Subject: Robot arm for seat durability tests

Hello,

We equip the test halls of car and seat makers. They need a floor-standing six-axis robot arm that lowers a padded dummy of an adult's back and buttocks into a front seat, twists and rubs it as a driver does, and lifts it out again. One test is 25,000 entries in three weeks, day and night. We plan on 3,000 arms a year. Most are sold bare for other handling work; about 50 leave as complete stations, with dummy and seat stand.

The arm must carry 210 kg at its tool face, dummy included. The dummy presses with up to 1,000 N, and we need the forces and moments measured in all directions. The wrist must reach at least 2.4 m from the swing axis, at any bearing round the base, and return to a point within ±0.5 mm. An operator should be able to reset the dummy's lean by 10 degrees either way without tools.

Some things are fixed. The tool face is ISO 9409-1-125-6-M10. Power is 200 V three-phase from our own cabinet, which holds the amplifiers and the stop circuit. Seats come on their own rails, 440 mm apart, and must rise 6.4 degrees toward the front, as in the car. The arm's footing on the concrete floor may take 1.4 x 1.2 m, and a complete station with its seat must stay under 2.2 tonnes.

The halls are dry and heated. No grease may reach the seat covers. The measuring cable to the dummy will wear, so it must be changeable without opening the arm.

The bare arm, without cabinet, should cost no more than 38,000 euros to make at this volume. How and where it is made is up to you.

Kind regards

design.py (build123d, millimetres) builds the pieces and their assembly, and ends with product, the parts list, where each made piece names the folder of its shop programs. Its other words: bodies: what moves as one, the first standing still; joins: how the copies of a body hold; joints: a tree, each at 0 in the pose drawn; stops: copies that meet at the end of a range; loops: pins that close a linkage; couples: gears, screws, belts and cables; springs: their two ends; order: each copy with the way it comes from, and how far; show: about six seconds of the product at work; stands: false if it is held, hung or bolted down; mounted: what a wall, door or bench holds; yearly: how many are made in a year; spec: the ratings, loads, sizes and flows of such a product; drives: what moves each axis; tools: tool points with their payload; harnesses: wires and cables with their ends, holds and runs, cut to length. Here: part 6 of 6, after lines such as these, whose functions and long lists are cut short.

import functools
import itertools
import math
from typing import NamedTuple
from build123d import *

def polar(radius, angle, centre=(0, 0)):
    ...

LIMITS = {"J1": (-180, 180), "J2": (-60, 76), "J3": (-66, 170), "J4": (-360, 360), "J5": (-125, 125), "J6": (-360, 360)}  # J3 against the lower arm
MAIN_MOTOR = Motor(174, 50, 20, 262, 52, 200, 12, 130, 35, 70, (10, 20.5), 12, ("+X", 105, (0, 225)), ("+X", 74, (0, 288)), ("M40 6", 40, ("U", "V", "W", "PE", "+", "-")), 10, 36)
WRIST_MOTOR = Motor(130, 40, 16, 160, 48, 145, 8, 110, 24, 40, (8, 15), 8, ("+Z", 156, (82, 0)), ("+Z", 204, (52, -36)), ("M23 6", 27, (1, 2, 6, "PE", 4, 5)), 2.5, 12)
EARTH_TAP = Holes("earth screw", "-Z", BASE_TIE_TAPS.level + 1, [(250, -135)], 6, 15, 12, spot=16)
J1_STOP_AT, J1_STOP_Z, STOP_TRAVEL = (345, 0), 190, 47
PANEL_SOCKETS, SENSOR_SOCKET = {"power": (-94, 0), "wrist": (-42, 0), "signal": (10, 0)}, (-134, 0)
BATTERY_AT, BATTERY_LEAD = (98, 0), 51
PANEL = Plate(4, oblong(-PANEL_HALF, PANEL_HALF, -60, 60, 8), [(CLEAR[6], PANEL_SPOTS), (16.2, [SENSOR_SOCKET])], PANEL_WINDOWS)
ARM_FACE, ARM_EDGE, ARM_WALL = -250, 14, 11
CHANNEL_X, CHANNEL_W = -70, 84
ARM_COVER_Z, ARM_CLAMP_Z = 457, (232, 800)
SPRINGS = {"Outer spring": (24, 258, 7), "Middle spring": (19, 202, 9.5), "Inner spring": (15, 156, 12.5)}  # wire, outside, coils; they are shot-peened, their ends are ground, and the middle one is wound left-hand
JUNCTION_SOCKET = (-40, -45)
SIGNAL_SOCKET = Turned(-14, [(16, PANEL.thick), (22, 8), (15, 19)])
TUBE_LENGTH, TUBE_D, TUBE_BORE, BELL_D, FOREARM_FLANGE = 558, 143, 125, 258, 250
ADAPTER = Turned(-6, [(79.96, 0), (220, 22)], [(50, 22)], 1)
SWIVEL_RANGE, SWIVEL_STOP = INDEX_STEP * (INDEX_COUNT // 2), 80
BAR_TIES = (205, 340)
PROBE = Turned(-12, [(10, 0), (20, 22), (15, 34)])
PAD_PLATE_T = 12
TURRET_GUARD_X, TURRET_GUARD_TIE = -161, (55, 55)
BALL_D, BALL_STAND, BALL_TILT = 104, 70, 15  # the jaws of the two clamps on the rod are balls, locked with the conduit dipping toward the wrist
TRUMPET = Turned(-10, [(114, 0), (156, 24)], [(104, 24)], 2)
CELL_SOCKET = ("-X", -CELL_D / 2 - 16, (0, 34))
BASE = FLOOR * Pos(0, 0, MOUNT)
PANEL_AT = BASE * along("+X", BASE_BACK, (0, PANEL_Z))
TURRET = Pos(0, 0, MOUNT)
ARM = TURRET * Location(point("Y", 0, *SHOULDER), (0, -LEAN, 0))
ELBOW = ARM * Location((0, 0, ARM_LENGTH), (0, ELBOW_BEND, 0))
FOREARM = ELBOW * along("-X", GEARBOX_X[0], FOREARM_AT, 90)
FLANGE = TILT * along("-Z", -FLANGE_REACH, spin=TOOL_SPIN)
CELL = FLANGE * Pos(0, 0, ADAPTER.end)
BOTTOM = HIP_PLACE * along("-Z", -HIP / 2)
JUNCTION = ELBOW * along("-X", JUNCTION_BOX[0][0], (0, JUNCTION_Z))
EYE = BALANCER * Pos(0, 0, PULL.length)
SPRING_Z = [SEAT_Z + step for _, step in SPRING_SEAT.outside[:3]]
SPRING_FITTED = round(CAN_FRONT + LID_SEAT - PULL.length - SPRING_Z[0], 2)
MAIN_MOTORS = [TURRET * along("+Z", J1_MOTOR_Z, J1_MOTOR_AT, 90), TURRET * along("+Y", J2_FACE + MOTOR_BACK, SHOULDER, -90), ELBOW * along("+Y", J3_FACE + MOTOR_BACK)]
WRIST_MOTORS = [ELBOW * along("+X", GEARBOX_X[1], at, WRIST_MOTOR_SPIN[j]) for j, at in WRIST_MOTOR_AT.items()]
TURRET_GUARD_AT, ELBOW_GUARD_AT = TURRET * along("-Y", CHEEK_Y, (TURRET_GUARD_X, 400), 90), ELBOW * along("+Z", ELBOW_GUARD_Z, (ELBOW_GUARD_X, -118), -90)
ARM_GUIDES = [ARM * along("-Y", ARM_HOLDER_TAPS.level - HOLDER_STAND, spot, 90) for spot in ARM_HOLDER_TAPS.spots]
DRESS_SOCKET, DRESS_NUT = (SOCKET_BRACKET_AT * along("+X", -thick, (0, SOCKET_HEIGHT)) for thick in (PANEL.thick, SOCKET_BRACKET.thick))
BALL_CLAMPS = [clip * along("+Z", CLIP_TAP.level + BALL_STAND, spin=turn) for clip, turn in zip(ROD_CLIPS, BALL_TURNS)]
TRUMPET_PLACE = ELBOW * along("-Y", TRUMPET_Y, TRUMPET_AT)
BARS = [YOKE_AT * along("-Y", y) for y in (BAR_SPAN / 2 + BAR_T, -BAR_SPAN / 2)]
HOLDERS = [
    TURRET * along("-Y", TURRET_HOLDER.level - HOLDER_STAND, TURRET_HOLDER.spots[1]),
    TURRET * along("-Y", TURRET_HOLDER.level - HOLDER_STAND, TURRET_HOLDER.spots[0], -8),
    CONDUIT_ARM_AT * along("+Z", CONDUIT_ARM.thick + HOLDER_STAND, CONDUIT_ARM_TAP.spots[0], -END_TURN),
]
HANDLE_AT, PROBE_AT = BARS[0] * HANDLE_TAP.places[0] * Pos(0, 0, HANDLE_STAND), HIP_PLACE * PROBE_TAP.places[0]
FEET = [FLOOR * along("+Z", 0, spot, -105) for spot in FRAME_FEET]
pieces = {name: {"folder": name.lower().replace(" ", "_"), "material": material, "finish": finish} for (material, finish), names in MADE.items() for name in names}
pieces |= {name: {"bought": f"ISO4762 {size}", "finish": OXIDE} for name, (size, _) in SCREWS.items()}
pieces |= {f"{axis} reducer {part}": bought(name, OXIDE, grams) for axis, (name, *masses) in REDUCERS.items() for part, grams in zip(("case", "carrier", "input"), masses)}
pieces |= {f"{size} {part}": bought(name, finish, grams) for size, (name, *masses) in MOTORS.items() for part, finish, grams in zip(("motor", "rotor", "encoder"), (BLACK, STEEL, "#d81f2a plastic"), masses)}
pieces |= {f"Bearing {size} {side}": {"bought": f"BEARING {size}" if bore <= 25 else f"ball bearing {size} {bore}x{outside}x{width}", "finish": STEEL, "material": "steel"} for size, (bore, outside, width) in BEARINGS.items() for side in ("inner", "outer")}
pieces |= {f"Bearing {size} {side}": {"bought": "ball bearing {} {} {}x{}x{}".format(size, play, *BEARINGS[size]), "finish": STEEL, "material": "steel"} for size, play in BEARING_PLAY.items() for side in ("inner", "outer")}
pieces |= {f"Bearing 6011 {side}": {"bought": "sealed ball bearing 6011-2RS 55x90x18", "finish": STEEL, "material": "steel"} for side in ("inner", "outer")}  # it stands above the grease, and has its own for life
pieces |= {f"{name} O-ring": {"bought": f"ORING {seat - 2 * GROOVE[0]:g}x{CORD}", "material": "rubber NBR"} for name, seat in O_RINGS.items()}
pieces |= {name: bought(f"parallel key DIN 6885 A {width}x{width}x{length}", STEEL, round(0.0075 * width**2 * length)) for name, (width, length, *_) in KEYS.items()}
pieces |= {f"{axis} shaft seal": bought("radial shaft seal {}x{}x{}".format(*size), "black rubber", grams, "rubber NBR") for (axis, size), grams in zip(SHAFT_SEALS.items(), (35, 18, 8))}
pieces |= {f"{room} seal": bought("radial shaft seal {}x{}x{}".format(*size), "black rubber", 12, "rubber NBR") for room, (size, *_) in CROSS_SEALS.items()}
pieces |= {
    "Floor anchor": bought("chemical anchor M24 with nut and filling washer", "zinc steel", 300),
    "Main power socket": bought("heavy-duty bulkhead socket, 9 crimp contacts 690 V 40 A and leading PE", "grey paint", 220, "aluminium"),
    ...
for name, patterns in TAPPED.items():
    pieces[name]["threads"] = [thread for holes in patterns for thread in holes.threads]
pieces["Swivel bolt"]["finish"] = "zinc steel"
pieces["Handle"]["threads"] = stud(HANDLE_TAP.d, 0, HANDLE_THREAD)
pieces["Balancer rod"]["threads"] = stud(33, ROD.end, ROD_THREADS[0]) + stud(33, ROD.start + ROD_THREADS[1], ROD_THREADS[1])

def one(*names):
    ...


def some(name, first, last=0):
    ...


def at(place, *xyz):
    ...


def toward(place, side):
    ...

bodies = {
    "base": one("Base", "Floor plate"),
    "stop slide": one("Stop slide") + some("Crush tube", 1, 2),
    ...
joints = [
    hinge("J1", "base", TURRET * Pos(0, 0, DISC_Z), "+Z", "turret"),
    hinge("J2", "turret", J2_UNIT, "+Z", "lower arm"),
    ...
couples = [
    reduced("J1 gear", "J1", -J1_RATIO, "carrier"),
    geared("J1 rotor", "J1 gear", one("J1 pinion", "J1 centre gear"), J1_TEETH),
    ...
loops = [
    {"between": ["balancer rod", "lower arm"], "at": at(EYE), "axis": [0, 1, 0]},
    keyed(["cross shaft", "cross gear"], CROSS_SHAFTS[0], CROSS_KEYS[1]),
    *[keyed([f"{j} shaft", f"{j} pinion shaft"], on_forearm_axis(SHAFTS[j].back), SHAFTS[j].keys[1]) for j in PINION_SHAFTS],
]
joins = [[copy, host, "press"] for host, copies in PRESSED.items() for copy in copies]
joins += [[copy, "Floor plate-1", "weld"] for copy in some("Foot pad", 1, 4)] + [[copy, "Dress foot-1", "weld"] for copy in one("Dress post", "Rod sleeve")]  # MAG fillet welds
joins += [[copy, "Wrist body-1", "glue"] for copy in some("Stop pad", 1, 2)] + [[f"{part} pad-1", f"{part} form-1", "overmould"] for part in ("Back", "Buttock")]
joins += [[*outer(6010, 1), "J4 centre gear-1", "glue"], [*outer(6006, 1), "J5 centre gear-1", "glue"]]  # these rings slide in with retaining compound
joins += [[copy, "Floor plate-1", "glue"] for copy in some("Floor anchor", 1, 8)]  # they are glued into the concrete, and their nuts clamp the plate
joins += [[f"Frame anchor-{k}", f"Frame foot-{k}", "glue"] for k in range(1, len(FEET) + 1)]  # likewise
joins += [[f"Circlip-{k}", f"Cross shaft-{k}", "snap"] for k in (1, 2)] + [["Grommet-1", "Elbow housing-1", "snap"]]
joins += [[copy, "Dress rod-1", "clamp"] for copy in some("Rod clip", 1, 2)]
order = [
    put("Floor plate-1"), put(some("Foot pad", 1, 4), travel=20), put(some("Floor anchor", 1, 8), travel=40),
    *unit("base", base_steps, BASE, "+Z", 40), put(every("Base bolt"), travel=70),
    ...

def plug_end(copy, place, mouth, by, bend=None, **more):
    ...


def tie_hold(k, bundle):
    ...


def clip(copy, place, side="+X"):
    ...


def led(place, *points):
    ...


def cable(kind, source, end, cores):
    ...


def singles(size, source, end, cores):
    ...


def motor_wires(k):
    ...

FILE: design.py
def encoder_cores(k):
    cores = [("+5V", 2, "red", 0.3), ("0V", 1, "black", 0.3), ("+6V", 8, "orange", 0.001), ("0V", 7, "grey", 0.001), (f"J{k} data +", 5, "blue", 0.02), (f"J{k} data -", 6, "white", 0.02)]
    return [(net, n, *rest) for n, (net, *rest) in enumerate(cores, 6 * k - 5)]


def sensor_cores(name, offset=0):
    """The supply and three pairs on an A-coded M12 with 8 pins, in the colours of DIN 47100."""
    lines = [(f"{name} {k}", pin, colour, 0.05) for k, (pin, colour) in enumerate(((3, "green"), (4, "yellow"), (5, "grey"), (6, "pink"), (1, "white"), (8, "red")), 1)]
    return [(net, offset + pin, pin, *rest) for net, pin, *rest in [("+24V", 2, "brown", 0.5), ("0V", 7, "blue", 0.5), *lines]]


AXES, POWER_WIRE = range(1, 7), "mm2 silicone 600 V"
SIGNALS = [*[("signal", f"e{k}", encoder_cores(k), 4) for k in AXES], ("signal", "io", sensor_cores("Tool", 36), 2), ("sensor", "dress", sensor_cores("Force"), 2)]  # ends, cores, and how many of them are supplies
PROBE_CORES = [("+24V", 2, 1, "brown", 0.5), ("0V", 7, 3, "blue", 0.5), ("Tool 1", 3, 4, "black", 0.05), ("Tool 2", 4, 2, "white", 0.05)]  # the probe is pinned to IEC 60947-5-2
WRAP_D = 52  # the padded wrap round the arm's wires
ON_THE_BENCH = {"after": "Panel screw-4"}  # while the base is still open from below
ends = {
    **{name: plug_end(f"{piece} socket-1", PANEL_AT, ("-Z", PANEL.thick - 20, PANEL_SOCKETS[name]), f"heavy-duty {pins}", row=toward(PANEL_AT, "+Y"), amps=amps, keyed="unlike inserts", **ON_THE_BENCH)
       for name, piece, pins, amps in (("power", "Main power", 10, 40), ("wrist", "Wrist power", 25, 16), ("signal", "Encoder", 51, 10))},
    "bond": {"by": "splice", "at": at(BASE, 170, -170, 118), "along": toward(BASE, (-1, -0.8, -0.2)), **ON_THE_BENCH},  # the earth wires are crimped together here
    "sensor": plug_end("Signal socket-2", PANEL_AT, ("-Z", SIGNAL_SOCKET.start, SENSOR_SOCKET), "M12 8", **ON_THE_BENCH),
    "io": plug_end("Signal socket-1", JUNCTION, ("-Z", SIGNAL_SOCKET.start, JUNCTION_SOCKET), "solder", pitch=1.8),
    "earth": {"on": "Earth screw-1", "by": "ring M6", "at": at(BASE * EARTH_TAP.places[0]), "out": toward(BASE, "-X"), "row": toward(BASE, "-Z"), **ON_THE_BENCH},
    "backup": {"board": "Battery board-1", "ref": "J2", **ON_THE_BENCH},
    "dress": plug_end("Signal socket-3", DRESS_SOCKET, ("-Z", SIGNAL_SOCKET.start, (0, 0)), "M12 8"),
}
for k, (place, bend) in enumerate(zip(MAIN_MOTORS + WRIST_MOTORS, ("-Z", "-Y", "-Y", None, None, None)), 1):
    size, motor, number = ("Main", MAIN_MOTOR, k) if k <= 3 else ("Wrist", WRIST_MOTOR, k - 3)
    ends[f"m{k}"] = plug_end(f"{size} motor-{number}", place, motor.power, motor.plug[0], bend, keyed=f"label J{k}M, and its length")
    ends[f"e{k}"] = plug_end(f"{size} encoder-{number}", place, motor.encoder, "M12 8", bend, keyed=f"label J{k}P, and its length")
holds = {
    "t1": tie_hold(1, 34) | ON_THE_BENCH, "t2": tie_hold(2, 32), "t3": tie_hold(3, 26),
    "g1": {"tie": "Turret guard-1", "at": at(TURRET_GUARD_AT, *TURRET_GUARD_TIE, -WRAP_D / 2 - 2), "along": toward(TURRET, "+X")},
    **{f"a{k}": {"tie": f"Cable clamp-{k}", "at": at(ARM, CHANNEL_X, ARM_FACE - 22.5, z - 30 * run[1]), "along": toward(ARM, run)} for k, (z, run) in enumerate(zip(ARM_CLAMP_Z, ((0, 0.05, 1), (0.1, -0.05, 1))), 1)},
    "g2": {"tie": "Elbow guard-1", "at": at(ELBOW_GUARD_AT, 43 - WRAP_D / 2, 0, 48), "along": toward(ELBOW, (1, 0, -0.12))},
    "fan": {"at": at(ELBOW, 120, -30, 205), "along": toward(ELBOW, "+Y")},
    "fork": {"at": at(TURRET, 50, 315, 430), "along": toward(TURRET, (-1, 0.3, 0.2))},
}
WORLD = Location()
SLEEVES = [
    (f"grey sleeve {WRAP_D}", ["g1", 580, *led(TURRET, (-335, -345, 435), (-420, -350, 495), (-460, -320, 630)), "a1"]),
    (f"grey sleeve {WRAP_D - 4}", ["a1", 592, *led(ARM, (-70, -224, 335), (-70, -220, 457), (-72, -223, 585)), "a2"]),  # squeezed under the cover
    # a corrugated core makes the loop at J3 stand, and keeps its bends to about R90
    ("grey conduit 40", ["a2", 895, *led(WORLD, (-1100, -305, 1335), (-1280, -350, 1510), (-1430, -290, 1655), (-1400, -170, 1690)), "g2"]),
    (f"grey sleeve {WRAP_D}", ["g2", 205, "fan"]),
]
# The conduit slides through the guides on the arm, so the loop at the elbow also feeds J2. From the trumpet to the rod's end it lies still.
# The loop at the wrist winds round the tool. It lets J4 + J6 wind one turn either way for setting up, and the controller keeps them within it.
CONDUIT = [
    "c1", 218, "c2", 2490, *led(WORLD, (-253, -440, 510), (-421, -400, 590)), *[at(guide, x, 0, 0) for guide in ARM_GUIDES for x in (-30, 30)],
    *led(WORLD, (-1215, -375, 1280), (-1355, -450, 1415), (-1425, -530, 1570), (-1440, -510, 1730), (-1450, -340, 1855)),
    "trumpet", 570, *led(ELBOW, (-315, 25, 505), (-440, 80, 495), (-575, 45, 520)),
    "b1", 720, *led(ELBOW, (-845, 10, 490), (-975, 60, 530), (-1080, 45, 610), (-1160, -65, 655)),
    "b2", 2550, *led(WORLD, (-2475, -270, 1735), (-2405, -290, 1505), (-2280, -250, 1300), (-2140, -170, 1120), (-2015, -50, 950)),
    *led(WORLD, (-1975, 130, 795), (-2050, 335, 690), (-2245, 465, 680), (-2450, 400, 760), (-2480, 175, 790)), "c3",
]
runs = [
    # the bights behind the panel let it come out far enough to change the board or a socket
    {"via": ["power", 430, *led(BASE, (275, -50, 60), (200, -110, 50)), "t1"], "cover": "ties"}, {"via": ["wrist", 460, *led(BASE, (265, -5, 62), (180, -85, 55)), "t1"], "cover": "ties"},
    {"via": ["signal", 470, *led(BASE, (255, 30, 85), (155, -60, 85)), "t1"], "cover": "ties"},
    {"via": ["sensor", 440, *led(BASE, (300, -115, 40), (210, -140, 20)), "t1"], "cover": "ties"},
    {"via": ["backup", 630, *led(BASE, (250, 110, 100), (130, -30, 105)), "t1"], "cover": "sleeve"}, ["earth", 90, "bond", 120, "t1"],
    # J1's half turn either way twists the 400 that lie along its axis by 470 degrees a metre. So no jacketed many-core cable passes there,
    # only loose fine-stranded wires and thin screened pairs, which bear 500 and more.
    ["t1", 930, *led(BASE, (-85, -170, 80), (-100, -60, 45)), *led(TURRET, (0, -14, 190), (0, -14, 370), (-25, -70, 440)), "t2"],
    ["t1", 960, *led(BASE, (-120, -165, 80), (-125, -15, 45)), *led(TURRET, (0, 18, 190), (0, 18, 370), (35, 45, 440)), "t3"],
    {"via": ["t3", 245, *led(TURRET, (112, 225, 415)), "fork"], "cover": "sleeve"},
    *[{"via": ["fork", length, end], "cover": "sleeve"} for end, length in dict(m1=305, m2=365, e1=400, e2=410).items()],
    {"via": ["t2", 275, "g1"], "cover": "grey sleeve"}, *[{"via": via, "cover": cover} for cover, via in SLEEVES],
    *[{"via": ["fan", length, end], "cover": "sleeve"} for end, length in dict(m3=340, m4=280, m5=101, m6=250, e3=405, e4=225, e5=110, e6=220).items()],
    {"via": ["g2", 810, *led(ELBOW, (35, -118, 258), (35, -85, 235), (-10, -80, 215), (-80, -90, 215), (-130, -120, 235), (-190, -124, 262), (-245, -124, 250), (-272, -124, 195), (-262, -124, 115), (-243, -126, 70), (-240, -112, 40), (-240, -80, 38)), "io"], "cover": "sleeve"},
    {"via": ["t2", 280, *led(TURRET, (-50, -255, 400)), "dress"], "cover": "sleeve"},
]
dress_pack = {
    "name": "Dress pack", "after": "Arm cover screw-4",
    "ends": {"turret": plug_end("Signal socket-3", DRESS_SOCKET, ("+Z", SIGNAL_SOCKET.end, (0, 0)), "M12 8"), "cell": plug_end("Load cell-1", CELL, CELL_SOCKET, "M12 8")},
    "holds": {
        **{f"c{k}": clip(f"Conduit holder-{k}", place) for k, place in enumerate(HOLDERS, 1)},
        **{f"b{k}": clip(f"Ball clamp-{k}", place * Rot(0, -BALL_TILT, 0)) for k, place in enumerate(BALL_CLAMPS, 1)},
        "trumpet": clip("Trumpet jaws-1", TRUMPET_PLACE * Pos(0, 0, (TRUMPET.start + TRUMPET.end) / 2), "-Z"),
    },
    "runs": [
        ["turret", 340, *led(TURRET, (290, -285, 405), (320, -355, 410), (280, -430, 412)), "c1"],
        {"via": CONDUIT, "cover": "conduit 60"},  # 79 over its corrugations, which the NW70 clamps grip
        ["c3", 700, *led(FLANGE, (-295, -45, 510), (-235, -40, 440), (-225, -25, 260), (-230, -5, 110)), "cell"],
    ],
    "cables": [cable("8x0.25 screened robot cable", "turret", "cell", sensor_cores("Force"))],
}
probe_lead = {
    "name": "Probe lead",
    "ends": {"elbow": plug_end("Signal socket-1", JUNCTION, ("+Z", SIGNAL_SOCKET.end, JUNCTION_SOCKET), "M12 8"), "probe": plug_end("Temperature probe-1", PROBE_AT, ("+Z", PROBE.end, (0, 0)), "M12 4")},
    "holds": {
        **{f"f{k}": {"by": "tape", "on": "Forearm-1", "at": at(FOREARM, -TUBE_D / 2 - 3, 0, z), "along": toward(FOREARM, "+Z")} for k, z in enumerate((170, 400), 1)},  # long cable ties round the tube
        **{name: {"tie": "Side bar-1", "at": at(BARS[0], 0, y, -3), "along": toward(FLANGE, "+Z")} for name, y in zip(("top", "low"), BAR_TIES)},
        "rim": {"by": "tape", "on": "Tool adapter-1", "at": at(FLANGE, *polar(ADAPTER.outside[1][0] / 2 + 3, -145), ADAPTER.end / 2), "along": toward(FLANGE, (*polar(0.7, -55), 1))},  # likewise, above the dummy's shoulders
        "yoke": tie_hold(4, 6),
    },
    "runs": [[
        "elbow", 205, *led(ELBOW, (-440, -35, 90)), "f1", 231, "f2", 1450, *led(WORLD, (-2010, 20, 1400), (-2080, 200, 1200), (-2200, 370, 1080), (-2330, 340, 1130)), *led(FLANGE, (-20, -215, 110), (-80, -105, 60)), "rim", 320,
        *led(FLANGE, (-125, -25, -10), (-145, 30, 0), (-135, 55, 45), (-105, 35, 80)), "yoke", 560,
        *led(FLANGE, (-110, 50, 170), (-160, 110, 115), (-150, 180, 100), (-75, 195, 205)), "top", 470,
        *led(FLANGE, (-55, 190, 345), (-135, 225, 335), (-150, 235, 410), (-60, 195, 430)), "low", 405, *led(FLANGE, (-70, 210, 520), (-190, 180, 580)), "probe",
    ]],
    "cables": [cable("4x0.25 screened robot cable", "elbow", "probe", PROBE_CORES)],
}
battery_lead = {
    "name": "Battery lead", "after": "Board screw-4",
    "ends": {"cells": plug_end("Battery box-1", PANEL_AT, ("-Z", PANEL.thick - 8, (BATTERY_LEAD, 0)), "lead"), "board": {"board": "Battery board-1", "ref": "J1"}},
    "runs": [["cells", 65, "board"]],
    "wires": [["Battery", "cells.1", "board.1", "AWG22 red", 0.001], ["0V", "cells.2", "board.2", "AWG22 black", 0.001]],
}
# The cabinet (amplifiers, stop circuit, 24 V and 5 V supplies) is left out; its cables plug into the base panel.
#   200 V, three phases from the six-axis amplifier; the stop circuit opens this rail. The top speeds allow 0.83 N m an ampere in the main motors and 1 in the wrist's, so at rated torque:
#     socket "power", J1 to J3, 36 A each (m1 to m3); socket "wrist", J4 to J6, 12 A each (m4 to m6); the amplifier allows the peaks, 1.4 times that on J1 and 2 to 2.5 times on the others, for under a second
#   earth from the leading contacts of both sockets to the base's earth screw, and to the leading contact of each motor's plug
#   24 V brake output, socket "wrist": six brakes of 1.2 A, in the motors' plugs; they close without current
#   5 V and one serial pair for each encoder, socket "signal": 0.3 A each (e1 to e6); the pair also carries the winding's temperature
#   6 V from the battery box through the battery board, under 1 mA, with a feed and a return to each encoder
#   24 V, 0.5 A and six tool signals, socket "signal" to the elbow's socket (io)
#   24 V, 0.5 A and the data of the load cell, socket "sensor", over the socket on the turret (dress) and through the black conduit (cell)
harnesses = [
    {
        "name": "Arm", "after": "Conduit holder-1", "ends": ends, "holds": holds, "runs": runs,
        "cables": [cable("2x0.14 screened robot cable", source, end, cores[n : n + 2]) for source, end, cores, supplies in SIGNALS for n in range(supplies, len(cores), 2)],
        "wires": [
            *[wire for k in AXES for wire in motor_wires(k)], *[wire for source, end, cores, supplies in SIGNALS for wire in singles("AWG22 flex", source, end, cores[:supplies])],
            *singles("AWG24", "backup", "signal", [core for k in AXES for core in (("+6V", k, 6 * k - 3, "orange", 0.001), ("0V", 6 + k, 6 * k - 2, "black", 0.001))]),
            *[["PE", pin, "bond.1", f"{motor.wire} {POWER_WIRE} green-yellow"] for pin, motor in (("power.PE", MAIN_MOTOR), ("wrist.PE", WRIST_MOTOR), ("earth.1", MAIN_MOTOR))],
        ],
    },
    battery_lead,
    dress_pack,
    probe_lead,
]


def go(seconds, *angles):
    return {"move": dict(zip(LIMITS, angles)), "seconds": seconds}


show = [
    go(1.4, 15, -70, -56, 20, 20, -50), go(0.7, 26.5, -49.5, -52.5, -2, 32.5, -74), go(0.4, 26.5, -49.5, -60, -2.5, 41, -76), go(0.6, 26.5, -48, -58.5, 9, 45, -125),
    *[go(0.25, 26.5, -48, -59.2, 9, 45.7, -125), go(0.25, 26.5, -48, -57.5, 9, 44, -125)] * 2, go(0.5, 26.5, -49.5, -51.5, 9, 36.5, -125), go(1.4, 0, 0, 0, 0, 0, 0),
]

product = {
    "name": "Six-axis seat durability test robot",
    "yearly": 3000,  # of the arm; dummy, dress pack and seat frame are made in tens
    "pieces": pieces,
    "bodies": bodies,
    "joins": joins,
    "joints": joints,
    "couples": couples,
    "loops": loops,
    "stops": [{"joint": "stop slide", "at": end, "between": [f"Crush tube-{k}", "Stop block-1"]} for k, end in enumerate((0, -2 * STOP_TRAVEL), 1)]
    + [{"joint": "swivel", "at": end, "between": ["Dowel-1", "Index cheek-1"]} for end in (-SWIVEL_RANGE, SWIVEL_RANGE)] + [{"joint": "handle", "at": 0, "between": one("Handle", "Index cheek")}],
    "springs": [{"copy": copy, "from": ["balancer rod", at(EYE, 0, 0, z)], "to": ["balancer", at(EYE, 0, 0, z + SPRING_FITTED)]} for copy, z in zip(one(*SPRINGS), SPRING_Z)],
    # With the rated 210 kg on the flange, 55 of them the tool, and the forearm level, J3 holds 5300 N m; J2, less its balancer, holds 5000 to 5900 over its range.
    # Overloaded with 210 kg on top of the tool, they hold 6100, and 6100 to 6950.
    "drives": [  # motor torque x ratio x 0.8, or the reducer's torque at half the top speed, the mean of a move, if that is less; the peak is the reducer's, but J1's amplifier is capped at half of it, to spare the lower arm's neck
        {"joint": "J1", "by": ["Main motor-1", "Main rotor-1"], "rated": 4300, "peak": 6000, "speed": 95, "brake": True},
        {"joint": "J2", "by": ["Main motor-2", "Main rotor-2"], "rated": 6000, "peak": 12000, "speed": 90, "brake": True},
        {"joint": "J3", "by": ["Main motor-3", "Main rotor-3"], "rated": 6000, "peak": 12000, "speed": 95, "brake": True},
        {"joint": "J4", "by": ["Wrist motor-1", "Wrist rotor-1"], "rated": 1400, "peak": 3500, "speed": 120, "brake": True},
        {"joint": "J5", "by": ["Wrist motor-2", "Wrist rotor-2"], "rated": 1400, "peak": 3500, "speed": 120, "brake": True, "with": "J4"},
        {"joint": "J6", "by": ["Wrist motor-3", "Wrist rotor-3"], "rated": 800, "peak": 2000, "speed": 190, "brake": True, "with": "J5"},  # its motor turns with J4 as well
    ],
    "tools": [{"on": "Tool flange-1", "at": at(FLANGE), "payload_kg": 210}],
    "harnesses": harnesses,
    "order": order,
    "show": show,
    "stands": False,
    "mounted": ["Floor plate-1", *some("Frame foot", 1, len(FEET))],
    "spec": {
        "grams": 1734000, "volts": 200, "mates": [["Tool flange-1", "PCD 125"]],
        "loads": [{"on": "Tool flange-1", "newtons": 2060, "way": [0, 0, -1], "at": at(FLANGE)}, {"on": "Seat plate-1", "newtons": 1000, "way": toward(BOTTOM, "-Z"), "at": at(BOTTOM, -50, 0, PAD_PLATE_T)}],  # payload; a sitter's weight
    },
}
